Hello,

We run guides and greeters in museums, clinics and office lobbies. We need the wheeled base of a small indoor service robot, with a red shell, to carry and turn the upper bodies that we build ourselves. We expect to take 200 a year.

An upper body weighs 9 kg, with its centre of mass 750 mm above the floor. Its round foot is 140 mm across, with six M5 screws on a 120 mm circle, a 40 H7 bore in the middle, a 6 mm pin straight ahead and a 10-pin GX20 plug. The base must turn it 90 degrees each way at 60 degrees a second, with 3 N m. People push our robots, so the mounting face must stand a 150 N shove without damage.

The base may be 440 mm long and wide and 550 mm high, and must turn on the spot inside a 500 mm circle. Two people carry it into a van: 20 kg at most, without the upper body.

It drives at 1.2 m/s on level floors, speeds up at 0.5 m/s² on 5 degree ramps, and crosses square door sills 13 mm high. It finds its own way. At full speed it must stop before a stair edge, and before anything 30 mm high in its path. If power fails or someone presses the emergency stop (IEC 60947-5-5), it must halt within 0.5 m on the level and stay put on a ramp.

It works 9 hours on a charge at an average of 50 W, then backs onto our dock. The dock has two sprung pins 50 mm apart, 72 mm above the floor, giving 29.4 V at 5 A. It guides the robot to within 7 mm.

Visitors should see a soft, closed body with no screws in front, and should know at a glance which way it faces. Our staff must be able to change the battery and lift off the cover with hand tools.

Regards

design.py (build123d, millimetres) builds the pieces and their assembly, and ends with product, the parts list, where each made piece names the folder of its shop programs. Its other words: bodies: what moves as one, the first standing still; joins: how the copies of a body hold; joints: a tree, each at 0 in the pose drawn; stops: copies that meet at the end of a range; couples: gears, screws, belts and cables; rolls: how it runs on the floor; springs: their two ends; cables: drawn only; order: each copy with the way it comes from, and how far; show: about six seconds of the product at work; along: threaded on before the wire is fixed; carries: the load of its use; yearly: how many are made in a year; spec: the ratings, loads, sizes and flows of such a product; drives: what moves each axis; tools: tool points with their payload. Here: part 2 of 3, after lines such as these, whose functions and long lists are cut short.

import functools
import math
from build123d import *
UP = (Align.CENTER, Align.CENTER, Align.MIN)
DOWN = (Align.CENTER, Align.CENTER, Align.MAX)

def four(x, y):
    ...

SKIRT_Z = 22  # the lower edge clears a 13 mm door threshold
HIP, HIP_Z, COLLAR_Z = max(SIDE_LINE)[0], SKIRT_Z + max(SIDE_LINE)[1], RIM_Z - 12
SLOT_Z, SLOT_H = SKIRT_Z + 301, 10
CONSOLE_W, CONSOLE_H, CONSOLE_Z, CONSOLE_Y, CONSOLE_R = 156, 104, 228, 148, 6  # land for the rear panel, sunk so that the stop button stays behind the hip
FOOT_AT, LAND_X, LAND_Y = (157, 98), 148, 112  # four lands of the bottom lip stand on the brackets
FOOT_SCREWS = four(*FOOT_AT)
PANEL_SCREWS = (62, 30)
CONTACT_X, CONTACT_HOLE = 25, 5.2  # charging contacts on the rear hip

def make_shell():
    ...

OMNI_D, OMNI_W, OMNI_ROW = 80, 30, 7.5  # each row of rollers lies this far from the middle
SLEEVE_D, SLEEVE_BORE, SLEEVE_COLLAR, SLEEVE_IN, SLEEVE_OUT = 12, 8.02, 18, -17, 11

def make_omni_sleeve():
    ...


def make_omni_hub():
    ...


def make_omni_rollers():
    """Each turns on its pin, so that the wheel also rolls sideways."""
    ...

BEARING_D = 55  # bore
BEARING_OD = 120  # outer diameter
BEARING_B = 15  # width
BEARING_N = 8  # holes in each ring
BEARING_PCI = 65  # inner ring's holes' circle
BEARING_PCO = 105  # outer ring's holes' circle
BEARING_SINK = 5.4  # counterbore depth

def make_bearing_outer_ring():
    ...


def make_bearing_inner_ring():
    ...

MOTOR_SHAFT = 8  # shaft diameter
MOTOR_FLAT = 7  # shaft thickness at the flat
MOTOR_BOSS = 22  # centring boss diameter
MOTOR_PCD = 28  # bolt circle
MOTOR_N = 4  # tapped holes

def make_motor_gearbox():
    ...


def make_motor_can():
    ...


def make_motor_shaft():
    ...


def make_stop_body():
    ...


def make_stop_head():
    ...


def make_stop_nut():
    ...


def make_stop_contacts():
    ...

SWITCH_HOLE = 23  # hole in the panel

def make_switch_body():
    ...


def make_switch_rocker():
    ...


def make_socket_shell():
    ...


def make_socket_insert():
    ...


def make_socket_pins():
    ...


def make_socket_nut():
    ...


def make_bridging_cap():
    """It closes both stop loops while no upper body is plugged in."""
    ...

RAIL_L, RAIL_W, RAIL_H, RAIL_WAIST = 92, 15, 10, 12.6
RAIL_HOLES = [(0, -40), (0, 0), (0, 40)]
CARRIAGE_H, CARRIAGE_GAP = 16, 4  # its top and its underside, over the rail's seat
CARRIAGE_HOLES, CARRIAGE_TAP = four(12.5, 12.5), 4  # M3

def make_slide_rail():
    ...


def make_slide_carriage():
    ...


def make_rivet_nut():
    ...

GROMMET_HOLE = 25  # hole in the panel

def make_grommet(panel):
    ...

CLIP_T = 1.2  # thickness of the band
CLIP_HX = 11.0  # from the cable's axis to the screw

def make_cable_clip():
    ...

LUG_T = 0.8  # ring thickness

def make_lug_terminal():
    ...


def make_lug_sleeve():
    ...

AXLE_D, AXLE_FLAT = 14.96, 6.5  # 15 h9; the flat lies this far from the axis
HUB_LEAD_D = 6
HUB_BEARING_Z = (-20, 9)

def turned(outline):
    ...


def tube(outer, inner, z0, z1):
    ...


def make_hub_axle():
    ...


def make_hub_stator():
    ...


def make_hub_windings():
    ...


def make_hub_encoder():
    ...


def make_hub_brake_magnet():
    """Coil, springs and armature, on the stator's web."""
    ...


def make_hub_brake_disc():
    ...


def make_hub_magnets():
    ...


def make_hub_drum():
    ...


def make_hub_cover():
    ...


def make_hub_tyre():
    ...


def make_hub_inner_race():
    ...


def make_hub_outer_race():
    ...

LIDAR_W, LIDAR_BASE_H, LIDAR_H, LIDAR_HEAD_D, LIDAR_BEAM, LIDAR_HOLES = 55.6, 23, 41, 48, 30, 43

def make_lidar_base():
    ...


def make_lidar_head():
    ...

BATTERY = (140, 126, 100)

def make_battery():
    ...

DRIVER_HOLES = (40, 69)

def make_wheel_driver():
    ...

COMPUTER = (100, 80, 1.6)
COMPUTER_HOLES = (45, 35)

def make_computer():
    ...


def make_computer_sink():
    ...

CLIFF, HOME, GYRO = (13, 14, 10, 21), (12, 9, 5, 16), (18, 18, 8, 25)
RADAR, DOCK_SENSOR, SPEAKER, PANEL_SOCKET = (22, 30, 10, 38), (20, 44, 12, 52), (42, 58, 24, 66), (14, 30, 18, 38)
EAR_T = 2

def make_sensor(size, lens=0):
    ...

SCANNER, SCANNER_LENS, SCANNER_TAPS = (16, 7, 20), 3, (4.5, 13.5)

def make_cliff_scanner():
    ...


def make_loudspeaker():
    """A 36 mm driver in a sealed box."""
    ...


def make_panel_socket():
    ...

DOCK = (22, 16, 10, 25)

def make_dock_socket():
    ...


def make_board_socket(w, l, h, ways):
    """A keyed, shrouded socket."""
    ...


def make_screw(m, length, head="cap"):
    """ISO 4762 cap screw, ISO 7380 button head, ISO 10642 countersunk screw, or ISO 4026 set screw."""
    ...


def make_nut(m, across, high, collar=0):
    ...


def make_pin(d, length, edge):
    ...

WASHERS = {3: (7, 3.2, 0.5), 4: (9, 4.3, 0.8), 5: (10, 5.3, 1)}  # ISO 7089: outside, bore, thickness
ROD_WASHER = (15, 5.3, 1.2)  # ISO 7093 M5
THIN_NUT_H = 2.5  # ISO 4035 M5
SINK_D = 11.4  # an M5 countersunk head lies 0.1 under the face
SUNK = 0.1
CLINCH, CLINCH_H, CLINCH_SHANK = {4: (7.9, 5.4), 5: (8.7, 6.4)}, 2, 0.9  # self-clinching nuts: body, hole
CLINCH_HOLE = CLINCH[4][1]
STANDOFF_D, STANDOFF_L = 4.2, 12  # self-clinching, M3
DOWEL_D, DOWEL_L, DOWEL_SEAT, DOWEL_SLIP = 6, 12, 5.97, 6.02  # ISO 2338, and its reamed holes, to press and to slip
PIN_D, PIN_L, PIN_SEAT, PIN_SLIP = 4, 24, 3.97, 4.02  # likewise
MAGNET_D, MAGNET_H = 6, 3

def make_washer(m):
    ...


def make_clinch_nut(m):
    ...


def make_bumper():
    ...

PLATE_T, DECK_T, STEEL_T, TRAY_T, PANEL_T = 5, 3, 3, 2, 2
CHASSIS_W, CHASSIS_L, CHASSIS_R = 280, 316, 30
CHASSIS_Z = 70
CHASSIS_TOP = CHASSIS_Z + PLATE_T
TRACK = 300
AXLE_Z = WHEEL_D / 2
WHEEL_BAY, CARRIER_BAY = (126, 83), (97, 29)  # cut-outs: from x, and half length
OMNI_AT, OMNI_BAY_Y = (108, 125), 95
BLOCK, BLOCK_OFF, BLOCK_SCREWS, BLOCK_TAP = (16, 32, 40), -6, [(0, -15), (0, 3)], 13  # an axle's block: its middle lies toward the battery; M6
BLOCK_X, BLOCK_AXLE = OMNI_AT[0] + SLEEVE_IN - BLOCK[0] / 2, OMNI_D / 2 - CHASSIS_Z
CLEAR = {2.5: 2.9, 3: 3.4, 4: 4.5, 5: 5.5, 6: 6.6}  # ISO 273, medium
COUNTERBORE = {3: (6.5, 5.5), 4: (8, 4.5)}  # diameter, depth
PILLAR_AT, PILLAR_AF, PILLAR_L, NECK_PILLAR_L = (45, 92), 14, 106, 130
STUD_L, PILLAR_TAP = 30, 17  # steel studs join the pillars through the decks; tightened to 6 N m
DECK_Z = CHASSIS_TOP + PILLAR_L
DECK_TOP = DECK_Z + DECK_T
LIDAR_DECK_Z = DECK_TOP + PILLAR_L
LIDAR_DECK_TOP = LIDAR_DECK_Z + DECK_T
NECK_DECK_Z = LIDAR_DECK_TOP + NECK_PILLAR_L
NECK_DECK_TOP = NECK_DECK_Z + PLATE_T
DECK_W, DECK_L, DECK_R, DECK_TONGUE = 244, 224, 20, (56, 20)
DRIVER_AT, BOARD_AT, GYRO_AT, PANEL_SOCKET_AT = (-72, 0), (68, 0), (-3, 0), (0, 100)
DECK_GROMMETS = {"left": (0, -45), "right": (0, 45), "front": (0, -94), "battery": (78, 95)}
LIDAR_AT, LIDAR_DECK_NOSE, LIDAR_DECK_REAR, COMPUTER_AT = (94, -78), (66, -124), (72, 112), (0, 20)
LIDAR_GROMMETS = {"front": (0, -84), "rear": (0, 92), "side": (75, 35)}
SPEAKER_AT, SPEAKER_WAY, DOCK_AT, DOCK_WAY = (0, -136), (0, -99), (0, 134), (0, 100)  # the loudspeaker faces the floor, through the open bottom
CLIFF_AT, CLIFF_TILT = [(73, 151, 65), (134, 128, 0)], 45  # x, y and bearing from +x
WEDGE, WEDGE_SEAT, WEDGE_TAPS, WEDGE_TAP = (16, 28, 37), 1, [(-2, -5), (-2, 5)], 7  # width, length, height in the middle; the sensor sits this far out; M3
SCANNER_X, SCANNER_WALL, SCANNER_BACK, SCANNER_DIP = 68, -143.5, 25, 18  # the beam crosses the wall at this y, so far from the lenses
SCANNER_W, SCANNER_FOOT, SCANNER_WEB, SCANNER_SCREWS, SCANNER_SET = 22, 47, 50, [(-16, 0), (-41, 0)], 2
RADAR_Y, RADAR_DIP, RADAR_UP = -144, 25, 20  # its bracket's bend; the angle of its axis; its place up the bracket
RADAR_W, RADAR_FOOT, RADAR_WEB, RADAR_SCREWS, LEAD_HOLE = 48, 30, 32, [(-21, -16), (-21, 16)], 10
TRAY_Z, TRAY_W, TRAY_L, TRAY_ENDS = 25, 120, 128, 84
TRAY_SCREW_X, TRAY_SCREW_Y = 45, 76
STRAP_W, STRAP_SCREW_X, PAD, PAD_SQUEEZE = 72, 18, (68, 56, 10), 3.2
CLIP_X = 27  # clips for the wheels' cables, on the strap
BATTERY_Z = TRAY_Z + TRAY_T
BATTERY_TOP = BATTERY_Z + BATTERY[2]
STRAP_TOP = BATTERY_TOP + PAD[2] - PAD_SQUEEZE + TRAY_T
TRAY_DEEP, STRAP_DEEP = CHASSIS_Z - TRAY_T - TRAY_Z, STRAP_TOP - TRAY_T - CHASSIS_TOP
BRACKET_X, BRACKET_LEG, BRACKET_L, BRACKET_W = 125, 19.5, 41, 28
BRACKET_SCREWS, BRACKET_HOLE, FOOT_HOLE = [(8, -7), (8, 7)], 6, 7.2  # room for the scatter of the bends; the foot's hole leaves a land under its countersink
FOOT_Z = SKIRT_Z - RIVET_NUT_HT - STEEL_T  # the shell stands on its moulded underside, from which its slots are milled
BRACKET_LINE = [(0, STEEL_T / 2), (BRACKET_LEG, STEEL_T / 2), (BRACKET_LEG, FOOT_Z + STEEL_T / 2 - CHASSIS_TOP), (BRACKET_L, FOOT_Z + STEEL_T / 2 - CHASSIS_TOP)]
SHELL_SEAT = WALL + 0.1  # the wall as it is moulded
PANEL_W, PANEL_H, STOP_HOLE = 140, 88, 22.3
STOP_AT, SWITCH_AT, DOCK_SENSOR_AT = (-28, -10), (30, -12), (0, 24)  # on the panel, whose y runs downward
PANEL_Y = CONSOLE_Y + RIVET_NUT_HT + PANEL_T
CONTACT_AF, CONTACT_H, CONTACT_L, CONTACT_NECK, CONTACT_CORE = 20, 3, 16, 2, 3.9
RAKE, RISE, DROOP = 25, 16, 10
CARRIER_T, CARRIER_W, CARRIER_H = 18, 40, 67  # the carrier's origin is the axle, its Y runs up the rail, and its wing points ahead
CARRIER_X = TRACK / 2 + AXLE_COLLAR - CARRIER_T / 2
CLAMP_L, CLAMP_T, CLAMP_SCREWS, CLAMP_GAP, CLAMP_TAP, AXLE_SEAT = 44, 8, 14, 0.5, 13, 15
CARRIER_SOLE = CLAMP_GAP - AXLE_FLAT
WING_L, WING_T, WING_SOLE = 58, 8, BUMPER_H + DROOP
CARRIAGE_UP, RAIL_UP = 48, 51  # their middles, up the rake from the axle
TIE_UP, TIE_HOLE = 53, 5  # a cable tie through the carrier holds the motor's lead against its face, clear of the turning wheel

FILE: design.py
TIE_W, TIE_T, TIE_HEAD = 3.6, 1.2, (4.6, 6.4, 6.2)
RAIL_X = CARRIER_X - CARRIER_T / 2 - CARRIAGE_H
POST_T, POST_H, POST_W, POST_SOLE, POST_HEEL, POST_WAIST, POST_Y = 14, 99, 28, 66, 16, 32, 5  # the sole's middle lies behind the axle
GROOVE_W, GROOVE_DEEP = RAIL_W + 0.06, 2
POST_X = RAIL_X + GROOVE_DEEP - POST_T / 2
POST_SCREWS, POST_TAP, POST_DOWELS, POST_DOWEL_DEEP = 13, 13, 26, 8
ROD_ALONG, ROD_HOLE, SPACER, BUMPER_ALONG = 39, 11, (8, 5.3, 60), 52  # the spacer's length sets the tyre's load; it stands clear in the wing's hole, so that the rail alone guides
SEAT_L, SEAT_SCREWS, SEAT_TAP = 40, [(0, -3), (0, -14)], 13  # the rod stands on a seat, whose slope runs through the axle; M5
SEAT_CLEAR = 5.3  # ISO 273, fine: the two screws aim the seat
SEAT_Y = -CARRIER_BAY[1] - SEAT_L / 2
CAP_D, CAP_T, CAP_SPIGOT, CAP_BORE = 20, 3, 14, SPACER[0] + 0.2
SPRING_D, SPRING_WIRE, SPRING_COILS, SPRING_FREE = 18, 1.6, 6, 47  # 2.5 N/mm: 30 N, and 57 N on each tyre at rest with the unsprung weight
SPRING_UP = WING_SOLE + WING_T
SPRING_L = SPACER[2] - CAP_T - SPRING_UP
CAP_L = CAP_T + SPRING_L - RISE

# neck
NECK_DECK_D, NECK_DECK_BORE, NECK_WAY = 224, 92, (0, 92)
MODULE, GEAR_TEETH, PINION_TEETH, BACKLASH, TOOTH_W = 1, 128, 32, 0.15, 8
MOTOR_Y, MOTOR_SEAT = -MODULE * (GEAR_TEETH + PINION_TEETH) / 2, MOTOR_BOSS + 0.03
HUB_D, HUB_H, PILOT_D, PILOT_H, GEAR_BORE, RECESS_DEEP = 76, 13, BEARING_D - 0.04, 4, 40, 4.5
GEAR_TOP = NECK_DECK_Z + HUB_H + TOOTH_W
COLUMN_H, COLUMN_BORE, SPIGOT_D, SPIGOT_H, WEB_T, SOCKET_HOLE = 13, 32, 39.97, 8, 2, 20.2
FLANGE_Z = GEAR_TOP + COLUMN_H
FLANGE_D, FLANGE_BORE, FLANGE_PCD = 190, 40.2, 120  # the upper body takes 6 x M5 on the 120 circle, the spigot in its 40 H7 bore, and a pin in the 6 H7 hole ahead
PINION_HUB_D, PINION_HUB_H, PINION_SCREW_Z = 18, 7.5, 3.8
PINION_Z = NECK_DECK_Z + HUB_H - PINION_HUB_H
LIMIT_R, LIMIT_ANGLE, NECK_RANGE = 55, 101, 90  # the limit screw's head meets the pins 3 degrees past the range
CABLE_BUSH, BUSH_SLIT = (40.8, 5.6, 5), 1  # outside, bore, thickness: it is opened round the finished cable, and grips it below the socket
LEAD_IN = 0.5

# power and control board; it lies turned half round, with its main fuse toward the hatch
BOARD, BOARD_HOLES = (100, 160, 1.6), [(x, y) for x in (-45, 45) for y in (-75, 0, 75)]
BOARD_Z = DECK_Z + STANDOFF_L
BOARD_TOP = BOARD_Z + BOARD[2]
SOCKETS = {  # name: what is bought; width, length, height, ways in a row. Sockets of one kind have the same voltage on the same pins
    "Battery socket": ("XT60 board plug, 30 A", (15.8, 8.2, 16, 2)),
    "Power socket": ("XT30 board plug, 15 A", (10.2, 5.2, 11, 2)),
    "Driver socket": ("Mega-Fit header, 2 ways, 23 A", (12.5, 8.4, 14.8, 2)),
    "Charge socket": ("JST VH header, 2 ways, 10 A", (7.9, 8.5, 11, 2)),
    "Computer socket": ("JST VH header, 4 ways, 10 A", (15.8, 8.5, 11, 4)),
    "Bus socket": ("JST PH header, 3 ways, 2 A", (7.9, 4.5, 6, 3)),
    "Brake socket": ("JST XH header, 2 ways, 3 A", (7.4, 5.8, 7, 2)),
    "Three-way socket": ("JST XH header, 3 ways, 3 A", (9.9, 5.8, 7, 3)),
    "Four-way socket": ("JST XH header, 4 ways, 3 A", (12.4, 5.8, 7, 4)),
    "Six-way socket": ("JST XH header, 6 ways, 3 A", (17.4, 5.8, 7, 6)),
    "Stop socket": ("Micro-Fit header, 4 ways, 5 A", (9.7, 7.4, 10, 2)),
    "Trunk socket": ("Micro-Fit header, 10 ways, 5 A", (18.7, 7.4, 10, 5)),
}
JACKS = {  # reference: kind, x, y, turn
    "J1": ("Battery socket", 18, -72, 0),  # battery
    "J2": ("Power socket", 27, -46, 90),  # main switch
    "J3": ("Stop socket", 8, -8.5, 0),  # stop button
    "J4": ("Driver socket", 33, 60, 0),  # wheel driver's supply
    "J5": ("Bus socket", -2, 73, 0),  # wheel driver's RS-485
    "J6": ("Computer socket", -28, -62, 0),  # computer
    "J7": ("Six-way socket", -44, -15, 90),  # neck motor and encoder
    "J8": ("Four-way socket", -44, 54, 90),  # front right cliff sensors
    "J9": ("Four-way socket", -44, 39.5, 90),  # front left cliff sensors
    "J10": ("Three-way socket", -44, 26, 90),  # neck home sensor
    "J11": ("Charge socket", -2, -73, 0),  # charging contacts
    "J12": ("Four-way socket", -44, 13, 90),  # gyroscope
    "J13": ("Trunk socket", -24, 71, 0),  # upper body
    "J15": ("Four-way socket", -44, -61, 90),  # rear right cliff sensors
    "J16": ("Four-way socket", -44, -46.5, 90),  # rear left cliff sensors
    "J17": ("Four-way socket", -44, -32, 90),  # dock sensor
    "J18": ("Brake socket", 22, 73, 0),  # left brake
    "J19": ("Brake socket", 11, 73, 0),  # right brake
}
POWER_PINS = {"Battery socket": (7.2, 4.5), "Power socket": (5, 1.8), "Driver socket": (5.7, 1.8), "Charge socket": (3.96, 1.7), "Computer socket": (3.96, 1.7)}  # pitch, hole
DRIVER_PEG = (5.6, 3.5)  # the peg that keys J4 to the board
RELAY, RELAYS = (12.7, 29, 15.7), {"K1": (27, -16), "K2": (27, 26)}
PRECHARGE_RELAY, PRECHARGE_AT = (7, 20.4, 15.3), (44, -20)  # K3


def ring_of(circle, count, start=0):
    return [(circle / 2 * math.cos(math.radians(start + 360 * k / count)), circle / 2 * math.sin(math.radians(start + 360 * k / count))) for k in range(count)]


def around(at, offsets):
    return [(at[0] + x, at[1] + y) for x, y in offsets]


def sides(points):
    """Points of the left side (+x), then their mirror images."""
    return [(side * x, y) for side in (1, -1) for x, y in points]


def ears(size):
    return [(0, -size[3] / 2), (0, size[3] / 2)]


def facing(origin, z_dir, x_dir):
    return Plane(origin, x_dir, z_dir).location


def spots(places, points):
    """Where points of placed pieces lie, seen from above."""
    return [tuple((place * Pos(*point)).position)[:2] for place in places for point in points]


WEDGES = [facing((i * x, j * y, CHASSIS_Z), (0, 0, -1), (i * math.cos(math.radians(bearing)), j * math.sin(math.radians(bearing)), 0)) for x, y, bearing in CLIFF_AT for i, j in four(1, 1)]
WEDGE_FACE = Location((0, 0, WEDGE[2]), (0, CLIFF_TILT, 0)) * Pos(WEDGE_SEAT, 0)
BLOCKS = [Location((x, y, CHASSIS_Z), (0, 0, 0 if y > 0 else 180)) for x, y in four(BLOCK_X, OMNI_AT[1])]
SEATS = [Pos(x, y, CHASSIS_TOP) for x, y in sides([(CARRIER_X, SEAT_Y)])]
SEAT_FACE = Location((0, -SEAT_Y, AXLE_Z - CHASSIS_TOP), (-RAKE, 0, 0)) * Pos(0, -ROD_ALONG)  # at the rod
POST_RAKE = Location((-POST_Y, AXLE_Z - CHASSIS_TOP), -RAKE)  # the rail's line on the left post
BRACKETS = [Location((math.copysign(BRACKET_X, x), y, CHASSIS_TOP), (0, 0, 0 if x > 0 else 180)) for x, y in FOOT_SCREWS]
SCANNERS = [Location((x, y, SLOT_Z), (90 + SCANNER_DIP, 0, 0)) * Pos(0, 0, -SCANNER_BACK) for x, y in sides([(SCANNER_X, SCANNER_WALL)])]
SCANNER_HOLES = [(SCANNERS[0] * Pos(0, 0, -back)).position for back in SCANNER_TAPS]
SCANNER_MIDDLE, SCANNER_PITCH = (SCANNER_HOLES[0] + SCANNER_HOLES[1]) / 2, SCANNER_HOLES[1] - SCANNER_HOLES[0]
SCANNER_WEB_X = SCANNER_X - (SCANNER[0] + DECK_T) / 2
SCANNER_BRACKETS = [Location((x, y, LIDAR_DECK_TOP), (0, 0, 0 if x > 0 else 180)) for x, y in sides([(SCANNER_WEB_X, round(SCANNER_MIDDLE.Y, 2))])]
SCANNER_LINE = [(-SCANNER_FOOT, DECK_T / 2), (0, DECK_T / 2), (0, SCANNER_WEB)]
SCANNER_SLOTS, SCANNER_SLOT_L = sides([(SCANNER_PITCH.Y / 2, SCANNER_MIDDLE.Z - LIDAR_DECK_TOP)]), round(SCANNER_PITCH.Z + CLEAR[3] + 2 * SCANNER_SET)
RADAR_BRACKET = Location((0, RADAR_Y, DECK_Z - DECK_T), (0, 0, -90))
RADAR_BEND = Location((0, 0, DECK_T / 2), (0, RADAR_DIP, 0))
RADAR_LINE = [(-RADAR_FOOT, DECK_T / 2), (0, DECK_T / 2), tuple((RADAR_BEND * Pos(0, 0, RADAR_WEB)).position)[::2]]
RADAR_FACE = RADAR_BEND * Location((DECK_T / 2, 0, RADAR_UP), (0, 90, 0))
PILLARS = four(*PILLAR_AT)
TRAY_SCREWS = four(TRAY_SCREW_X, TRAY_SCREW_Y)
STRAP_SCREWS = four(STRAP_SCREW_X, TRAY_SCREW_Y)
BRACKET_TAPS, WEDGE_HOLES = spots(BRACKETS, BRACKET_SCREWS), spots(WEDGES, WEDGE_TAPS)
CLIPS = sides([(CLIP_X, DECK_GROMMETS["left"][1])])
CLIP_SCREWS = [(x, y - math.copysign(CLIP_HX, y)) for x, y in CLIPS]
DOCK_TAPS = sides([(DOCK[3] / 2, DOCK_AT[1])])
SPEAKER_TAPS = sides([(SPEAKER[3] / 2, SPEAKER_AT[1])])
POST_HOLES = sides([(POST_X, POST_Y - POST_SCREWS), (POST_X, POST_Y + POST_SCREWS)])
POST_PINS = sides([(POST_X, POST_Y - POST_DOWELS), (POST_X, POST_Y + POST_DOWELS)])
BLOCK_HOLES, SEAT_HOLES = spots(BLOCKS, BLOCK_SCREWS), spots(SEATS, SEAT_SCREWS)
CHASSIS_WAYS = [SPEAKER_WAY, DOCK_WAY]
CHASSIS_TAPS = {5: BRACKET_TAPS, 4: TRAY_SCREWS + STRAP_SCREWS, 3: SPEAKER_TAPS + DOCK_TAPS}
DRIVER_SCREWS = around(DRIVER_AT, four(*DRIVER_HOLES))
GYRO_TAPS, PANEL_SOCKET_TAPS = around(GYRO_AT, ears(GYRO)), sides([(PANEL_SOCKET[3] / 2, PANEL_SOCKET_AT[1])])
RADAR_TAPS = spots([RADAR_BRACKET], RADAR_SCREWS)
DECK_TAPS = {3: GYRO_TAPS + PANEL_SOCKET_TAPS + RADAR_TAPS}
DECK_STANDOFFS = around(BOARD_AT, BOARD_HOLES)
LIDARS = sides([LIDAR_AT])
LIDAR_SCREWS = [xy for at in LIDARS for xy in around(at, four(LIDAR_HOLES / 2, LIDAR_HOLES / 2))]
LIDAR_STANDOFFS = around(COMPUTER_AT, four(*COMPUTER_HOLES))
LIDAR_DECK_TAPS = {3: spots(SCANNER_BRACKETS, SCANNER_SCREWS)}
PANEL_TAPS = {3: sides([(DOCK_SENSOR[3] / 2, DOCK_SENSOR_AT[1])])}
OUTER_SCREWS, INNER_SCREWS = ring_of(BEARING_PCO, BEARING_N, 180 / BEARING_N), ring_of(BEARING_PCI, BEARING_N)
MOTOR_TURN = 180 / PINION_TEETH  # a gap of the pinion faces the gear
MOTOR_SCREWS = around((0, MOTOR_Y), ring_of(MOTOR_PCD, MOTOR_N, 45))
LIMIT_PINS = sides(ring_of(2 * LIMIT_R, 1, LIMIT_ANGLE - 90))
NECK_DECK_TAPS = {5: OUTER_SCREWS, 3: sides([(HOME[3] / 2, LIMIT_R)])}
BEARING_PINS = ring_of(BEARING_OD + DOWEL_D + 0.02, 3, 90)  # they centre the outer ring
CLOCK_PIN = ring_of(BEARING_PCI, 1, 180 / BEARING_N)  # through gear, column and flange
FLANGE_NUTS, FLANGE_PIN_HOLE = ring_of(FLANGE_PCD, 6), [(0, -FLANGE_PCD / 2)]


def holes(*groups):
    """Circles of (diameter, points), to be taken out of a plate."""
    with BuildSketch() as circles:
        for d, points in groups:
            with Locations(points):
                Circle(d / 2)
    return circles.sketch


def make_chassis_plate():
    with BuildPart() as plate:
        with BuildSketch() as outline:
            RectangleRounded(CHASSIS_W, CHASSIS_L, CHASSIS_R)
            with Locations(sides([(WHEEL_BAY[0] + 30, 0)])):
                Rectangle(60, 2 * WHEEL_BAY[1], mode=Mode.SUBTRACT)
            with Locations(sides([(CARRIER_BAY[0] + 30, 0)])):
                Rectangle(60, 2 * CARRIER_BAY[1], mode=Mode.SUBTRACT)
            fillet([v for v in outline.vertices() if abs(v.Y) < WHEEL_BAY[1] + 1 and abs(v.X) > WHEEL_BAY[0] - 1], 6)
            fillet([v for v in outline.vertices() if abs(v.X) < CARRIER_BAY[0] + 1], 4)
            with Locations(four(OMNI_AT[0], OMNI_BAY_Y + OMNI_D / 2)):
                RectangleRounded(-2 * SLEEVE_IN, OMNI_D, 8, mode=Mode.SUBTRACT)
            fillet([v for v in outline.vertices() if abs(v.Y) > CHASSIS_L / 2 - 10], 4)
            RectangleRounded(BATTERY[0] + 2, TRAY_L + 2, 3, mode=Mode.SUBTRACT)
            add(holes(*CHASSIS_TAPS.items(), (CLEAR[6], PILLARS + POST_HOLES + BLOCK_HOLES), (SEAT_CLEAR, SEAT_HOLES), (DOWEL_SEAT, POST_PINS), (CLEAR[3], WEDGE_HOLES), (GROMMET_HOLE, CHASSIS_WAYS)), mode=Mode.SUBTRACT)
        extrude(amount=PLATE_T)
    return plate.part


def make_electronics_deck():
    with BuildPart() as deck:
        with BuildSketch():
            RectangleRounded(DECK_W, DECK_L, DECK_R)
            with Locations((0, -DECK_L / 2)):
                RectangleRounded(DECK_TONGUE[0], 2 * DECK_TONGUE[1], 6)  # carries the radar
            with Locations(around(BOARD_AT, [(0, -36), (0, 36)])):
                RectangleRounded(66, 58, 8, mode=Mode.SUBTRACT)  # air for the board
            add(holes(*DECK_TAPS.items(), (CLEAR[6], PILLARS), (STANDOFF_D, DECK_STANDOFFS), (CLINCH_HOLE, DRIVER_SCREWS), (GROMMET_HOLE, list(DECK_GROMMETS.values()))), mode=Mode.SUBTRACT)
        extrude(amount=DECK_T)
    return deck.part


def make_lidar_deck():
    half = [LIDAR_DECK_NOSE, *around(LIDAR_AT, [(30, -30), (30, 35)]), LIDAR_DECK_REAR]
    with BuildPart() as deck:
        with BuildSketch() as outline:
            Polygon(*half, *[(-x, y) for x, y in reversed(half)], align=None)
            fillet(outline.vertices(), 12)
            with Locations(COMPUTER_AT):
                RectangleRounded(66, 50, 8, mode=Mode.SUBTRACT)  # air for the computer
            add(holes(*LIDAR_DECK_TAPS.items(), (CLEAR[6], PILLARS), (CLEAR[2.5], LIDAR_SCREWS), (STANDOFF_D, LIDAR_STANDOFFS), (GROMMET_HOLE, list(LIDAR_GROMMETS.values()))), mode=Mode.SUBTRACT)
        extrude(amount=DECK_T)
    return deck.part


def make_neck_deck():
    with BuildPart() as deck:
        with BuildSketch():
            Circle(NECK_DECK_D / 2)
            Circle(NECK_DECK_BORE / 2, mode=Mode.SUBTRACT)
            with Locations(sides([(84, -10)])):
                SlotOverall(70, 24, rotation=90, mode=Mode.SUBTRACT)  # warm air leaves by the neck
            add(holes(*NECK_DECK_TAPS.items(), (CLEAR[6], PILLARS), (DOWEL_SEAT, LIMIT_PINS + BEARING_PINS), (MOTOR_SEAT, [(0, MOTOR_Y)]), (CLEAR[3], MOTOR_SCREWS), (GROMMET_HOLE, [NECK_WAY])), mode=Mode.SUBTRACT)
        extrude(amount=PLATE_T)
    return deck.part


def make_neck_flange():
    with BuildPart() as flange:
        with BuildSketch():
            Circle(FLANGE_D / 2)
            Circle(FLANGE_BORE / 2, mode=Mode.SUBTRACT)
            add(holes((CLINCH[5][1], FLANGE_NUTS), (DOWEL_D, FLANGE_PIN_HOLE), (PIN_SLIP, CLOCK_PIN)), mode=Mode.SUBTRACT)
        extrude(amount=PLATE_T)
        with Locations([(x, y, PLATE_T) for x, y in INNER_SCREWS]):
            CounterSinkHole(CLEAR[5] / 2, SINK_D / 2, counter_sink_angle=90)
    return flange.part


def make_rear_panel():
    with BuildPart() as panel:
        with BuildSketch():
            RectangleRounded(PANEL_W, PANEL_H, 8)
            add(holes(*PANEL_TAPS.items(), (CLEAR[5], four(*PANEL_SCREWS)), (STOP_HOLE, [STOP_AT]), (SWITCH_HOLE, [SWITCH_AT]), (LEAD_HOLE, [DOCK_SENSOR_AT])), mode=Mode.SUBTRACT)
        extrude(amount=PANEL_T)
    return panel.part


def make_axle_clamp():
    with BuildPart() as clamp:
        with BuildSketch():
            RectangleRounded(CLAMP_L, CARRIER_T, 3)
            add(holes((CLEAR[5], sides([(CLAMP_SCREWS, 0)]))), mode=Mode.SUBTRACT)
        extrude(amount=CLAMP_T)
    return clamp.part


def make_cable_bush():
    with BuildPart() as bush:
        with BuildSketch():
            Circle(CABLE_BUSH[0] / 2)
            Circle(CABLE_BUSH[1] / 2, mode=Mode.SUBTRACT)
            Rectangle(CABLE_BUSH[0], BUSH_SLIT, align=(Align.MIN, Align.CENTER), mode=Mode.SUBTRACT)
        extrude(amount=CABLE_BUSH[2])
    return bush.part


def make_battery_pad():
    with BuildPart() as pad:
        with BuildSketch():
            RectangleRounded(*PAD[:2], 3)
        extrude(amount=PAD[2])
    return pad.part


# ---------------------------------------------------------------- bent sheet
CORNER_R = 4


def strip(line, thickness, width):
    """Sheet of one width, bent along a middle line in X and Z with an inside radius of one thickness."""
    with BuildPart() as part:
        with BuildSketch(Plane.XZ):
            with BuildLine():
                FilletPolyline(*line, radius=1.5 * thickness)
            trace(line_width=thickness)
        extrude(amount=width / 2, both=True)
        ends = [e for e in part.edges() if any(math.dist((e.center().X, e.center().Z), end) < 0.01 for end in (line[0], line[-1]))]
        fillet(ends, CORNER_R)
    return part.part


def hat_line(deep):
    wall, low = (TRAY_L + TRAY_T) / 2, TRAY_T / 2
    return [(-TRAY_ENDS, deep + low), (-wall, deep + low), (-wall, low), (wall, low), (wall, deep + low), (TRAY_ENDS, deep + low)]


def make_battery_tray():
    with BuildPart() as tray:
        add(strip(hat_line(TRAY_DEEP), TRAY_T, TRAY_W))
        with Locations([(y, x, TRAY_DEEP) for x, y in TRAY_SCREWS + STRAP_SCREWS]):
            Cylinder(CLEAR[4] / 2, 3 * TRAY_T, mode=Mode.SUBTRACT)
    return tray.part


def make_battery_strap():
    with BuildPart() as strap:
        add(strip(hat_line(STRAP_DEEP), TRAY_T, STRAP_W))
        with Locations([(y, x, STRAP_DEEP) for x, y in STRAP_SCREWS]):
            Cylinder(CLEAR[4] / 2, 3 * TRAY_T, mode=Mode.SUBTRACT)
        with Locations([(y, x, 0) for x, y in CLIP_SCREWS]):
            Cylinder(CLINCH_HOLE / 2, 3 * TRAY_T, mode=Mode.SUBTRACT)
    return strap.part


def make_shell_bracket():
    with BuildPart() as bracket:
        add(strip(BRACKET_LINE, STEEL_T, BRACKET_W))
        with Locations(BRACKET_SCREWS):
            Cylinder(BRACKET_HOLE / 2, 3 * STEEL_T, mode=Mode.SUBTRACT)
        with Locations(Location((FOOT_AT[0] - BRACKET_X, 0, FOOT_Z - CHASSIS_TOP), (180, 0, 0))):
            CounterSinkHole(FOOT_HOLE / 2, SINK_D / 2, STEEL_T, 90)
    return bracket.part


def make_scanner_bracket():
    with BuildPart() as bracket:
        add(strip(SCANNER_LINE, DECK_T, SCANNER_W))
        with Locations(SCANNER_SCREWS):
            Cylinder(CLEAR[3] / 2, 3 * DECK_T, mode=Mode.SUBTRACT)
        with BuildSketch(Plane.YZ):
            with Locations(SCANNER_SLOTS):
                SlotOverall(SCANNER_SLOT_L, CLEAR[3], rotation=90)
        extrude(amount=DECK_T, both=True, mode=Mode.SUBTRACT)
    return bracket.part


def make_radar_bracket():
    with BuildPart() as bracket:
        add(strip(RADAR_LINE, DECK_T, RADAR_W))
        with Locations(RADAR_SCREWS):
            Cylinder(CLEAR[3] / 2, 3 * DECK_T, mode=Mode.SUBTRACT)
        with Locations(RADAR_FACE):
            Cylinder(LEAD_HOLE / 2, 3 * DECK_T, mode=Mode.SUBTRACT)
            with Locations(ears(RADAR)):
                Cylinder(3 / 2, 3 * DECK_T, mode=Mode.SUBTRACT)  # M3
    return bracket.part


# ---------------------------------------------------------------- sawn and milled
def tapped_hole(m, core, depth):
    """A blind thread under z = 0, drilled three millimetres deeper."""
    return turned([(0, 0), (m / 2, 0), (m / 2, -depth), (core / 2, -depth), (core / 2, -depth - 3), (0, -depth - 3 - 0.3 * core)])


def make_cliff_wedge():
    w, l, h = WEDGE
    thread = tapped_hole(3, 2.5, WEDGE_TAP)
    with BuildPart() as wedge:
        Box(w, l, 2 * h, align=UP)
        split(bisect_by=Plane(WEDGE_FACE), keep=Keep.BOTTOM)
        with Locations([WEDGE_FACE * Pos(x, y) for x, y in ears(CLIFF)] + [Location((x, y, 0), (180, 0, 0)) for x, y in WEDGE_TAPS]):
            add(thread, mode=Mode.SUBTRACT)
    return wedge.part


def make_omni_block():
    thread = tapped_hole(6, 5, BLOCK_TAP)
    with BuildPart() as block:
        with Locations((0, BLOCK_OFF)):
            Box(*BLOCK, align=DOWN)
        with Locations(BLOCK_SCREWS):
            add(thread, mode=Mode.SUBTRACT)
        with Locations(Location((0, 0, BLOCK_AXLE), (0, 90, 0))):
            Hole(8 / 2)  # M8
    return block.part


def make_spring_seat():
    thread = tapped_hole(5, 4.2, SEAT_TAP)
    with BuildPart() as seat:
        Box(CARRIER_T, SEAT_L, SEAT_L, align=UP)
        split(bisect_by=Plane(SEAT_FACE), keep=Keep.BOTTOM)
        with Locations(SEAT_FACE):
            Hole(5 / 2)  # M5
        with Locations([Location((x, y, 0), (180, 0, 0)) for x, y in SEAT_SCREWS]):
            add(thread, mode=Mode.SUBTRACT)
    return seat.part


def carrier_corners():
    w, top = CARRIER_W / 2, WING_SOLE + WING_T
    return [(-w, CARRIER_SOLE), (w, CARRIER_SOLE), (w, WING_SOLE), (WING_L, WING_SOLE), (WING_L, top), (w, top), (w, CARRIER_H), (-w, CARRIER_H)]


def carrier_outline():
    with BuildSketch() as outline:
        Polygon(*carrier_corners(), align=None)
        fillet([v for v in outline.vertices() if v.Y > 0 and v.X < WING_L - 1], 6)
        Circle(AXLE_SEAT / 2, mode=Mode.SUBTRACT)
        Rectangle(AXLE_SEAT, AXLE_SEAT, align=(Align.CENTER, Align.MAX), mode=Mode.SUBTRACT)
    return outline.sketch


def make_wheel_carrier():
    """Counterbored from both faces, so that it serves either side."""
    outline, thread = carrier_outline(), tapped_hole(5, 4.2, CLAMP_TAP)
    with BuildPart() as carrier:
        extrude(outline, amount=CARRIER_T / 2, both=True)
        with Locations([Rot(0, turn, 0) * Pos(x, CARRIAGE_UP + y, CARRIER_T / 2) for turn in (0, 180) for x, y in CARRIAGE_HOLES]):
            CounterBoreHole(CLEAR[3] / 2, COUNTERBORE[3][0] / 2, COUNTERBORE[3][1])
        with Locations(Location((ROD_ALONG, 0, 0), (90, 0, 0))):
            Hole(ROD_HOLE / 2)
        with Locations(Location((0, TIE_UP, 0), (0, 90, 0))):
            Hole(TIE_HOLE / 2)
        with Locations([Location((side * CLAMP_SCREWS, CARRIER_SOLE, 0), (90, 0, 0)) for side in (-1, 1)]):
            add(thread, mode=Mode.SUBTRACT)
    return carrier.part


def make_lead_tie():
    """Closed through the carrier and round the lead, with its head at the rear edge and its tail cut off; +y is outboard."""
    seat, flank = math.sqrt(TIE_HOLE ** 2 - TIE_W ** 2) / 2, CARRIER_T / 2
    with BuildPart() as tie:
        with BuildSketch():
            with Locations((0, (seat + flank) / 2)):
                Rectangle(CARRIER_W, flank - seat)
            with Locations((0, flank + HUB_LEAD_D / 2)):
                Trapezoid(CARRIER_W, HUB_LEAD_D, math.degrees(2 * math.atan(HUB_LEAD_D / CARRIER_W)))
            bundle = faces()
            offset(amount=TIE_T)
            add(bundle, mode=Mode.SUBTRACT)
        extrude(amount=TIE_W / 2, both=True)
        with Locations((-(CARRIER_W + TIE_HEAD[0]) / 2, (seat + flank) / 2)):
            Box(*TIE_HEAD)
    return tie.part


def post_corners():
    sole, w = POST_SOLE / 2, POST_W / 2
    raked = [tuple((POST_RAKE * Pos(x, y)).position)[:2] for x, y in ((w, POST_H), (-w, POST_H), (-w, POST_WAIST))]
    knee = raked[0][1] - (raked[0][0] - sole) / math.tan(math.radians(RAKE))
    return [(sole, 0), (sole, knee), *raked, (-sole, POST_HEEL), (-sole, 0)]


def post_outline():
    with BuildSketch() as outline:
        Polygon(*post_corners(), align=None)
        fillet([v for v in outline.vertices() if v.Y > 1], 6)
    return outline.sketch


def make_left_slide_post():
    outline, thread = post_outline(), tapped_hole(6, 5, POST_TAP)
    with BuildPart() as post:
        extrude(outline, amount=POST_T / 2, both=True)
        with Locations(POST_RAKE * Pos(0, POST_H / 2, POST_T / 2)):
            Box(GROOVE_W, 2 * POST_H, GROOVE_DEEP, align=DOWN, mode=Mode.SUBTRACT)  # the rail's seat
        with Locations([POST_RAKE * Location((x, RAIL_UP + y, -POST_T / 2), (180, 0, 0)) for x, y in RAIL_HOLES]):
            CounterBoreHole(CLEAR[4] / 2, COUNTERBORE[4][0] / 2, COUNTERBORE[4][1])
        with Locations([Location((side * POST_SCREWS, 0, 0), (90, 0, 0)) for side in (-1, 1)]):
            add(thread, mode=Mode.SUBTRACT)
        with Locations([Location((side * POST_DOWELS, 0, 0), (90, 0, 0)) for side in (-1, 1)]):
            CounterSinkHole(DOWEL_SLIP / 2, DOWEL_D / 2 + LEAD_IN, POST_DOWEL_DEEP + 1, 90)
    return post.part


def make_right_slide_post():
    left = make_left_slide_post()
    with BuildPart() as post:
        add(left)
        mirror(about=Plane.YZ, mode=Mode.REPLACE)
    return post.part


# ---------------------------------------------------------------- turned
def make_pillar(length=PILLAR_L):
    """Hexagon bar with an M6 hole in each end."""
    with BuildPart() as pillar:
        with BuildSketch():
            RegularPolygon(PILLAR_AF / 2, 6, major_radius=False)
        extrude(amount=length)
        with Locations(Pos(0, 0, length), Rot(180, 0, 0)):
            Hole(6 / 2, PILLAR_TAP)
            Hole(5 / 2, PILLAR_TAP + 4)
    return pillar.part


def make_neck_pillar():
    return make_pillar(NECK_PILLAR_L)


def make_spring_cap():
    r, spigot, bore = CAP_D / 2, CAP_SPIGOT / 2, CAP_BORE / 2
    return turned([(bore, 0), (r, 0), (r, CAP_T), (spigot, CAP_T), (spigot, CAP_L - LEAD_IN), (spigot - LEAD_IN, CAP_L), (bore, CAP_L)])


def make_spring():
    return tube(SPRING_D, SPRING_D - 2 * SPRING_WIRE, 0, SPRING_L)


def make_charging_contact():
    """An M5 stud with a flat hexagon head, which a socket holds while the nuts go on."""
    flat, corner = CONTACT_AF / 2 - 1, CONTACT_AF / 2 + 2
    with BuildPart() as contact:
        with BuildSketch():
            RegularPolygon(CONTACT_AF / 2, 6, major_radius=False)
        extrude(amount=-CONTACT_H)
        add(turned([(flat, -CONTACT_H), (corner, -CONTACT_H), (corner, 1 - CONTACT_H)]), mode=Mode.SUBTRACT)
        add(turned([(0, 0), (CONTACT_CORE / 2, 0), (CONTACT_CORE / 2, CONTACT_NECK), (2.5, CONTACT_NECK), (2.5, CONTACT_L - 0.6), (1.9, CONTACT_L), (0, CONTACT_L)]))
    return contact.part


def involute_wheel(teeth):
    """20 degree involute teeth, the first on +X."""
    pitch = MODULE * teeth / 2
    base, root, tip = pitch * math.cos(math.radians(20)), pitch - 1.25 * MODULE, pitch + MODULE
    involute = lambda r: math.tan(angle := math.acos(min(base / r, 1))) - angle
    half = lambda r: (math.pi * MODULE / 2 - BACKLASH) / (2 * pitch) + involute(pitch) - involute(r)
    at = lambda r, k, side: (r * math.cos(turn := 2 * math.pi * k / teeth + side * half(r)), r * math.sin(turn))
    with BuildSketch() as wheel:
        with BuildLine():
            add([edge for k in range(teeth) for edge in (
                Edge.make_three_point_arc(at(root, k, -1), at(pitch, k, -1), at(tip, k, -1)), Edge.make_line(at(tip, k, -1), at(tip, k, 1)),
                Edge.make_three_point_arc(at(tip, k, 1), at(pitch, k, 1), at(root, k, 1)), Edge.make_line(at(root, k, 1), at(root, k + 1, -1)))])
        make_face()
    return wheel.sketch


def make_neck_gear():
    """Its pilot sits in the bearing's inner ring, and its recess takes the column."""
    pilot, bore, recess, top, c = PILOT_D / 2, GEAR_BORE / 2, BEARING_D / 2, HUB_H + TOOTH_W, LEAD_IN
    with BuildPart() as gear:
        with BuildSketch(Plane.XY.offset(HUB_H)):
            add(involute_wheel(GEAR_TEETH))
            Circle(HUB_D / 2 - 1, mode=Mode.SUBTRACT)
            add(holes((5, [(0, -LIMIT_R)]), (MAGNET_D + 0.1, [(0, LIMIT_R)])), mode=Mode.SUBTRACT)
        extrude(amount=TOOTH_W)
        add(turned([(bore, -PILOT_H), (pilot - c, -PILOT_H), (pilot, c - PILOT_H), (pilot, 0), (HUB_D / 2, 0), (HUB_D / 2, top), (recess + c, top), (recess, top - c), (recess, top - RECESS_DEEP), (bore, top - RECESS_DEEP)]))
        with Locations(INNER_SCREWS):
            Hole(CLEAR[5] / 2)
        with Locations(CLOCK_PIN):
            Hole(PIN_SLIP / 2)
    return gear.part


def make_neck_column():
    """Its spigot centres the flange and the upper body, and its top web carries their socket."""
    pilot, bore, spigot, top, c = PILOT_D / 2, COLUMN_BORE / 2, SPIGOT_D / 2, COLUMN_H + SPIGOT_H, LEAD_IN
    with BuildPart() as column:
        add(turned([(bore, -PILOT_H), (pilot - c, -PILOT_H), (pilot, c - PILOT_H), (pilot, 0), (HUB_D / 2, 0), (HUB_D / 2, COLUMN_H), (spigot, COLUMN_H), (spigot, top - c), (spigot - c, top),
                    (SOCKET_HOLE / 2, top), (SOCKET_HOLE / 2, top - WEB_T), (bore, top - WEB_T)]))
        with Locations(INNER_SCREWS):
            Hole(CLEAR[5] / 2)
        with Locations(CLOCK_PIN):
            Hole(PIN_SEAT / 2)
    return column.part


def make_neck_pinion():
    with BuildPart() as pinion:
        Cylinder(PINION_HUB_D / 2, PINION_HUB_H, align=UP)
        with BuildSketch(Plane.XY.offset(PINION_HUB_H)):
            add(involute_wheel(PINION_TEETH))
        extrude(amount=TOOTH_W)
        Hole(MOTOR_SHAFT / 2)
        chamfer(pinion.edges().group_by(Axis.Z)[0].sort_by(SortBy.RADIUS)[0], 0.3)
        with Locations(Location((PINION_HUB_D / 2, 0, PINION_SCREW_Z), (0, 90, 0))):
            Hole(4 / 2, PINION_HUB_D / 2)  # M4 set screw, on the shaft's flat
    return pinion.part


def make_control_board():
    with BuildPart() as board:
        with BuildSketch():
            RectangleRounded(*BOARD[:2], 3)
            add(holes((3.2, BOARD_HOLES), (1.8, around(JACKS["J4"][1:3], [DRIVER_PEG]))), mode=Mode.SUBTRACT)
            for kind, x, y, turn in JACKS.values():
                if kind in POWER_PINS:
                    pitch, hole = POWER_PINS[kind]
                    with Locations(Location((x, y), turn)):
                        with GridLocations(pitch, 0, SOCKETS[kind][1][3], 1):
                            Circle(hole / 2, mode=Mode.SUBTRACT)
        extrude(amount=BOARD[2])
    return board.part


def make_relay(size):
    with BuildPart() as relay:
        Box(*size, align=UP)
        chamfer(relay.edges().group_by(Axis.Z)[-1], 0.5)
    return relay.part


# ================================================================ places
SIDES = {"left": 1, "right": -1}
FLIP = Rot(180, 0, 0)


def on(points, z):
    return [Pos(x, y, z) for x, y in points]


def under(points, z):
    return [Pos(x, y, z) * FLIP for x, y in points]


def rear(x, y, z):
    return facing((x, y, z), (0, 1, 0), (1, 0, 0))


def outboard(x, y, z, rake=0):
    """Both sides' places, each with its Z outboard and its Y up, leaning back by the rake."""
    return [facing((s * x, y, z), (s, 0, 0), (0, s, 0)) * Rot(0, 0, -s * rake) for s in SIDES.values()]


def within(places, points, z=0):
    return [place * Pos(x, y, z) for place in places for x, y in points]


POSTS = outboard(POST_X, POST_Y, CHASSIS_TOP)
RAILS, CARRIAGES = [within(outboard(RAIL_X, 0, AXLE_Z, RAKE), [(0, up)]) for up in (RAIL_UP, CARRIAGE_UP)]
HUBS = [place * Rot(0, 0, -90) for place in outboard(TRACK / 2, 0, AXLE_Z, RAKE)]
CARRIERS = [facing((s * CARRIER_X, 0, AXLE_Z), (-1, 0, 0), (0, -1, 0)) * Rot(0, 0, RAKE) for s in SIDES.values()]
CLAMPS = [carrier * Location((0, -AXLE_FLAT - CLAMP_T, 0), (-90, 0, 0)) for carrier in CARRIERS]
TIES = [carrier * Location((0, TIE_UP, 0), (-90 * s, 0, 0)) for carrier, s in zip(CARRIERS, SIDES.values())]
RODS = [seat * SEAT_FACE for seat in SEATS]
OMNIS = [facing((x, y, OMNI_D / 2), (x, 0, 0), (0, 0, -1)) for x, y in four(*OMNI_AT)]
CLIFFS = [wedge * WEDGE_FACE for wedge in WEDGES]

SCANNER_WASHERS = [facing((s * (SCANNER_WEB_X - DECK_T / 2), at.Y, at.Z), (-s, 0, 0), (0, 1, 0)) for s in SIDES.values() for at in SCANNER_HOLES]
RADAR_PLACE = RADAR_BRACKET * RADAR_FACE
BOARD_PLACE = Location((*BOARD_AT, BOARD_Z), (0, 0, 180))
COMPUTER_Z = LIDAR_DECK_Z + STANDOFF_L
NECK_BEARING = Pos(0, 0, NECK_DECK_Z) * FLIP
NECK_MOTOR = Pos(0, MOTOR_Y, NECK_DECK_Z)
PINION_TURN = Rot(0, 0, MOTOR_TURN)
NECK_SOCKET = Pos(0, 0, FLANGE_Z + SPIGOT_H - WEB_T)
STOP, SWITCH, REAR_EYE = within([rear(0, PANEL_Y, CONSOLE_Z)], [STOP_AT, SWITCH_AT, DOCK_SENSOR_AT])
CONTACTS = [facing((s * CONTACT_X, HIP, HIP_Z), (0, -1, 0), (0, 0, 1)) for s in SIDES.values()]
LUG_SEAT = SHELL_SEAT + WASHERS[5][2] + THIN_NUT_H  # the terminal is held between two nuts, not against the plastic
CLIP_TOP = STRAP_TOP + 2 * CLIP_T + 0.2


def sockets(kind):
    return [BOARD_PLACE * Location((x, y, BOARD[2]), (0, 0, turn)) * socket for socket in [make_board_socket(*SOCKETS[kind][1])] for name, x, y, turn in JACKS.values() if name == kind]


def copies(places, piece):
    return [place * piece for place in places]


if __name__ == "__main__":
    m3x6, m4x8, m6x16 = make_screw(3, 6), make_screw(4, 8), make_screw(6, 16)
    dowel, rivet_nut = make_pin(DOWEL_D, DOWEL_L, 0.6), make_rivet_nut()
    standoff, grommet = tube(STANDOFF_D, 3, 0, STANDOFF_L), make_grommet(DECK_T)
    assembly = Compound(children=[
        Pos(0, 0, CHASSIS_Z) * make_chassis_plate(),  # Chassis plate-1
        Location() * make_shell(),  # Shell-1
        *copies(BRACKETS, make_shell_bracket()),  # Shell bracket
        *copies(on(BRACKET_TAPS, CHASSIS_TOP + STEEL_T), make_screw(5, 8)),  # Bracket screw
        *copies(under(FOOT_SCREWS, FOOT_Z + SUNK), make_screw(5, 20, "sunk")),  # Foot screw
        *copies(under(CLIP_SCREWS, STRAP_TOP - TRAY_T) + under(DRIVER_SCREWS, DECK_Z), make_clinch_nut(4)),  # Clinch nut
        *copies(on(CLIP_SCREWS, CLIP_TOP), make_washer(4)),  # Washer
        *copies(on(CHASSIS_WAYS, CHASSIS_TOP) + on([NECK_WAY], NECK_DECK_TOP), make_grommet(PLATE_T)),  # Plate grommet
        *copies(BLOCKS, make_omni_block()),  # Omni block
        *copies(on(BLOCK_HOLES, CHASSIS_TOP), m6x16),  # Block screw
        *copies(OMNIS, make_omni_sleeve()),  # Omni wheel sleeve
        *copies(OMNIS, make_omni_hub()),  # Omni wheel hub
        *copies(OMNIS, make_omni_rollers()),  # Omni wheel rollers
        *copies([omni * Pos(0, 0, SLEEVE_OUT) for omni in OMNIS], make_screw(8, 45, "button")),  # Axle screw
        POSTS[0] * make_left_slide_post(),  # Left slide post-1
        POSTS[1] * make_right_slide_post(),  # Right slide post-1
        *copies(on(POST_PINS, CHASSIS_Z), dowel),  # Post pin
        *copies(under(POST_HOLES, CHASSIS_Z), m6x16),  # Post screw
        *copies(RAILS, make_slide_rail()),  # Slide rail
        *copies(CARRIAGES, make_slide_carriage()),  # Slide carriage
        *copies([place * FLIP for place in within(RAILS, RAIL_HOLES, GROOVE_DEEP + COUNTERBORE[4][1] - POST_T)], make_screw(4, 16)),  # Rail screw
        *copies(CARRIERS, make_wheel_carrier()),  # Wheel carrier
        *copies(within(CARRIAGES, CARRIAGE_HOLES, CARRIAGE_H + CARRIER_T - COUNTERBORE[3][1]), make_screw(3, 16)),  # Carriage screw
        *copies(CLAMPS, make_axle_clamp()),  # Axle clamp
        *copies([place * FLIP for place in within(CLAMPS, sides([(CLAMP_SCREWS, 0)]))], make_screw(5, 20)),  # Clamp screw
        *copies(SEATS, make_spring_seat()),  # Spring seat
        *copies(under(SEAT_HOLES, CHASSIS_Z), make_screw(5, 16)),  # Seat screw
        *copies([rod * Pos(0, ROD_ALONG - BUMPER_ALONG) * FLIP for rod in RODS], make_bumper()),  # Travel stop
        *copies(RODS, tube(*SPACER[:2], 0, SPACER[2])),  # Spring spacer
        *copies([rod * Pos(0, 0, SPRING_UP) for rod in RODS], make_spring()),  # Suspension spring
        *copies([rod * Pos(0, 0, SPACER[2]) * FLIP for rod in RODS], make_spring_cap()),  # Spring cap
        *copies([rod * Pos(0, 0, SPACER[2]) for rod in RODS], tube(*ROD_WASHER[:2], 0, ROD_WASHER[2])),  # Rod washer
        *copies([rod * Pos(0, 0, SPACER[2] + ROD_WASHER[2]) for rod in RODS], make_screw(5, 70)),  # Spring rod
        *copies(HUBS, make_hub_axle()),  # Hub motor axle
        *copies(HUBS, make_hub_stator()),  # Hub motor stator
        *copies(HUBS, make_hub_windings()),  # Hub motor windings
        *copies(HUBS, make_hub_encoder()),  # Hub motor encoder
        *copies(HUBS, make_hub_brake_magnet()),  # Hub brake magnet
        *copies(HUBS, make_hub_brake_disc()),  # Hub brake disc
        *copies([hub * Pos(0, 0, z) for hub in HUBS for z in HUB_BEARING_Z], make_hub_inner_race()),  # Hub inner race
        *copies([hub * Pos(0, 0, z) for hub in HUBS for z in HUB_BEARING_Z], make_hub_outer_race()),  # Hub outer race
        *copies(HUBS, make_hub_magnets()),  # Hub motor rotor
        *copies(HUBS, make_hub_drum()),  # Hub motor drum
        *copies(HUBS, make_hub_cover()),  # Hub motor cover
        *copies(HUBS, make_hub_tyre()),  # Tyre
        *copies(TIES, make_lead_tie()),  # Lead tie
        Location((0, 0, TRAY_Z), (0, 0, 90)) * make_battery_tray(),  # Battery tray-1
        *copies(under(TRAY_SCREWS, CHASSIS_Z - TRAY_T), m4x8),  # Tray screw
        Pos(0, 0, BATTERY_Z) * make_battery(),  # Battery-1
        Pos(0, 0, BATTERY_TOP - PAD_SQUEEZE) * make_battery_pad(),  # Battery pad-1
        Location((0, 0, STRAP_TOP), (0, 0, 90)) * FLIP * make_battery_strap(),  # Battery strap-1
        *copies(on(STRAP_SCREWS, CHASSIS_TOP + TRAY_T), m4x8),  # Strap screw
        *copies([Location((x, y, STRAP_TOP), (0, 0, -math.copysign(90, y))) for x, y in CLIPS], make_cable_clip()),  # Cable clip
        *copies(on(CLIP_SCREWS, CLIP_TOP + WASHERS[4][2]), m4x8),  # Clip screw
        Location((*DOCK_AT, CHASSIS_Z), (0, 0, 90)) * FLIP * make_dock_socket(),  # Contact lead socket-1
        *copies(under(DOCK_TAPS, CHASSIS_Z - EAR_T), m3x6),  # Socket screw
        *copies(WEDGES, make_cliff_wedge()),  # Cliff wedge
        *copies(on(WEDGE_HOLES, CHASSIS_TOP), make_screw(3, 10)),  # Wedge screw
        *copies(CLIFFS, make_sensor(CLIFF, 5)),  # Cliff sensor
        *copies(within(CLIFFS, ears(CLIFF), EAR_T), make_screw(3, 8)),  # Cliff screw
        Location((*SPEAKER_AT, CHASSIS_Z), (0, 0, 90)) * FLIP * make_loudspeaker(),  # Loudspeaker-1
        *copies(under(SPEAKER_TAPS, CHASSIS_Z - EAR_T), m3x6),  # Speaker screw
        *copies(on(PILLARS, CHASSIS_TOP) + on(PILLARS, DECK_TOP), make_pillar()),  # Pillar
        *copies(under(PILLARS, CHASSIS_Z), make_screw(6, 20)),  # Pillar screw
        *copies(on(PILLARS, DECK_Z + (DECK_T + STUD_L) / 2) + on(PILLARS, LIDAR_DECK_Z + (DECK_T + STUD_L) / 2), make_screw(6, STUD_L, "set")),  # Pillar stud
        Pos(0, 0, DECK_Z) * make_electronics_deck(),  # Electronics deck-1
        *copies(on(DECK_GROMMETS.values(), DECK_TOP), grommet),  # Grommet
        *copies(on(DECK_STANDOFFS, DECK_Z), standoff),  # Standoff
        Pos(*DRIVER_AT, DECK_TOP) * make_wheel_driver(),  # Wheel driver-1
        *copies(on(DRIVER_SCREWS, DECK_TOP + 2), m4x8),  # Driver screw
        Pos(*GYRO_AT, DECK_TOP) * make_sensor(GYRO),  # Gyroscope-1
        *copies(on(GYRO_TAPS, DECK_TOP + EAR_T), m3x6),  # Sensor screw
        Location((*PANEL_SOCKET_AT, DECK_TOP), (0, 0, 90)) * make_panel_socket(),  # Panel socket-1
        *copies(on(PANEL_SOCKET_TAPS, DECK_TOP + EAR_T), m3x6),  # Socket screw
        RADAR_BRACKET * make_radar_bracket(),  # Radar bracket-1
        RADAR_PLACE * make_sensor(RADAR),  # Obstacle radar-1
        *copies(within([RADAR_PLACE], ears(RADAR), EAR_T) + under(RADAR_TAPS, DECK_Z - DECK_T), m3x6),  # Radar screw
        BOARD_PLACE * make_control_board(),  # Control board-1
        *copies(on(DECK_STANDOFFS, BOARD_TOP), m3x6),  # Board screw
        *copies(within([BOARD_PLACE], RELAYS.values(), BOARD[2]), make_relay(RELAY)),  # Motor relay
        BOARD_PLACE * Pos(*PRECHARGE_AT, BOARD[2]) * make_relay(PRECHARGE_RELAY),  # Precharge relay-1
        *sockets("Battery socket"),  # Battery socket
        *sockets("Power socket"),  # Power socket
        *sockets("Driver socket"),  # Driver socket
        *sockets("Charge socket"),  # Charge socket
        *sockets("Computer socket"),  # Computer socket
        *sockets("Bus socket"),  # Bus socket
        *sockets("Brake socket"),  # Brake socket
        *sockets("Three-way socket"),  # Three-way socket
        *sockets("Four-way socket"),  # Four-way socket
        *sockets("Six-way socket"),  # Six-way socket
        *sockets("Stop socket"),  # Stop socket
        *sockets("Trunk socket"),  # Trunk socket
        Pos(0, 0, LIDAR_DECK_Z) * make_lidar_deck(),  # Lidar deck-1
        *copies(on(LIDAR_GROMMETS.values(), LIDAR_DECK_TOP), grommet),  # Grommet
        *copies(on(LIDAR_STANDOFFS, LIDAR_DECK_Z), standoff),  # Standoff
        *copies(on(LIDARS, LIDAR_DECK_TOP), make_lidar_base()),  # Lidar base
        *copies(on(LIDARS, LIDAR_DECK_TOP), make_lidar_head()),  # Lidar head
        *copies(under(LIDAR_SCREWS, LIDAR_DECK_Z), make_screw(2.5, 8)),  # Lidar screw
        *copies(SCANNER_BRACKETS, make_scanner_bracket()),  # Scanner bracket
        *copies(SCANNERS, make_cliff_scanner()),  # Cliff scanner
        *copies(SCANNER_WASHERS, make_washer(3)),  # Scanner washer
        *copies([washer * Pos(0, 0, WASHERS[3][2]) for washer in SCANNER_WASHERS], make_screw(3, 10)),  # Scanner side screw
        *copies(on(LIDAR_DECK_TAPS[3], LIDAR_DECK_TOP + DECK_T), m3x6),  # Scanner screw
        Pos(*COMPUTER_AT, COMPUTER_Z) * make_computer(),  # Computer-1
        Pos(*COMPUTER_AT, COMPUTER_Z + COMPUTER[2]) * make_computer_sink(),  # Computer heat sink-1
        *copies(on(LIDAR_STANDOFFS, COMPUTER_Z + COMPUTER[2]), m3x6),  # Board screw
        *copies(on(PILLARS, LIDAR_DECK_TOP), make_neck_pillar()),  # Neck pillar
        Pos(0, 0, NECK_DECK_Z) * make_neck_deck(),  # Neck deck-1
        *copies(on(PILLARS, NECK_DECK_TOP), m6x16),  # Deck screw
        NECK_BEARING * Rot(0, 0, 180 / BEARING_N) * make_bearing_outer_ring(),  # Neck bearing outer ring-1
        NECK_BEARING * make_bearing_inner_ring(),  # Neck bearing inner ring-1
        *copies(under(OUTER_SCREWS, NECK_DECK_Z - BEARING_B + BEARING_SINK), make_screw(5, 16)),  # Bearing screw
        *copies(on(LIMIT_PINS, NECK_DECK_Z), dowel),  # Limit pin
        *copies(under(BEARING_PINS, NECK_DECK_TOP), dowel),  # Bearing pin
        Location((0, LIMIT_R, NECK_DECK_TOP), (0, 0, 90)) * make_sensor(HOME),  # Home sensor-1
        *copies(on(NECK_DECK_TAPS[3], NECK_DECK_TOP + EAR_T), m3x6),  # Sensor screw
        NECK_MOTOR * make_motor_gearbox(),  # Neck gearbox-1
        NECK_MOTOR * make_motor_can(),  # Neck motor-1
        NECK_MOTOR * PINION_TURN * make_motor_shaft(),  # Neck motor shaft-1
        *copies(on(MOTOR_SCREWS, NECK_DECK_TOP), make_screw(3, 10)),  # Motor screw
        Pos(0, MOTOR_Y, PINION_Z) * PINION_TURN * make_neck_pinion(),  # Neck pinion-1
        Pos(0, MOTOR_Y, PINION_Z + PINION_SCREW_Z) * PINION_TURN * Location((MOTOR_FLAT - MOTOR_SHAFT / 2 + 6, 0, 0), (0, 90, 0)) * make_screw(4, 6, "set"),  # Pinion set screw-1
        Pos(0, 0, NECK_DECK_Z) * make_neck_gear(),  # Neck gear-1
        Pos(0, -LIMIT_R, NECK_DECK_Z + HUB_H) * FLIP * make_screw(5, 8),  # Limit screw-1
        Pos(0, LIMIT_R, NECK_DECK_Z + HUB_H) * make_pin(MAGNET_D, MAGNET_H, 0.15),  # Home magnet-1
        Pos(0, 0, NECK_DECK_Z) * make_cable_bush(),  # Cable bush-1
        Pos(0, 0, GEAR_TOP) * make_neck_column(),  # Neck column-1
        Pos(0, 0, FLANGE_Z) * make_neck_flange(),  # Neck flange-1
        *copies(under(CLOCK_PIN, FLANGE_Z + PLATE_T - LEAD_IN), make_pin(PIN_D, PIN_L, 0.4)),  # Column pin
        *copies(under(FLANGE_NUTS, FLANGE_Z), make_clinch_nut(5)),  # Flange nut
        *copies(on(INNER_SCREWS, FLANGE_Z + PLATE_T - SUNK), make_screw(5, 50, "sunk")),  # Flange screw
        NECK_SOCKET * make_socket_shell(),  # Neck socket shell-1
        NECK_SOCKET * make_socket_insert(),  # Neck socket insert-1
        NECK_SOCKET * make_socket_pins(),  # Neck socket pins-1
        NECK_SOCKET * make_socket_nut(),  # Neck socket nut-1
        NECK_SOCKET * make_bridging_cap(),  # Bridging cap-1
        *copies([rear(x, CONSOLE_Y, CONSOLE_Z + z) for x, z in four(*PANEL_SCREWS)] + under(FOOT_SCREWS, SKIRT_Z), rivet_nut),  # Rivet nut
        rear(0, PANEL_Y - PANEL_T, CONSOLE_Z) * make_rear_panel(),  # Rear panel-1
        *copies([rear(x, PANEL_Y, CONSOLE_Z + z) for x, z in four(*PANEL_SCREWS)], make_screw(5, 20, "button")),  # Panel screw
        STOP * make_stop_body(),  # Emergency stop body-1
        STOP * make_stop_head(),  # Emergency stop head-1
        STOP * make_stop_nut(),  # Emergency stop nut-1
        STOP * make_stop_contacts(),  # Emergency stop contacts-1
        SWITCH * make_switch_body(),  # Main switch body-1
        SWITCH * make_switch_rocker(),  # Main switch rocker-1
        REAR_EYE * Rot(0, 0, 90) * make_sensor(DOCK_SENSOR, 16),  # Dock sensor-1
        *copies(within([REAR_EYE * Rot(0, 0, 90)], ears(DOCK_SENSOR), EAR_T), m3x6),  # Sensor screw
        *copies(CONTACTS, make_charging_contact()),  # Charging contact
        *copies([c * Pos(0, 0, SHELL_SEAT) for c in CONTACTS], make_washer(5)),  # Contact washer
        *copies([c * Pos(0, 0, LUG_SEAT - THIN_NUT_H) for c in CONTACTS], make_nut(5, 8, THIN_NUT_H)),  # Contact nut
        *copies([c * Pos(0, 0, LUG_SEAT) for c in CONTACTS], make_lug_terminal()),  # Ring terminal
        *copies([c * Pos(0, 0, LUG_SEAT) for c in CONTACTS], make_lug_sleeve()),  # Terminal sleeve
        *copies([c * Pos(0, 0, LUG_SEAT + LUG_T) for c in CONTACTS], make_nut(5, 8, 4.7, 1.5)),  # Terminal nut
    ])
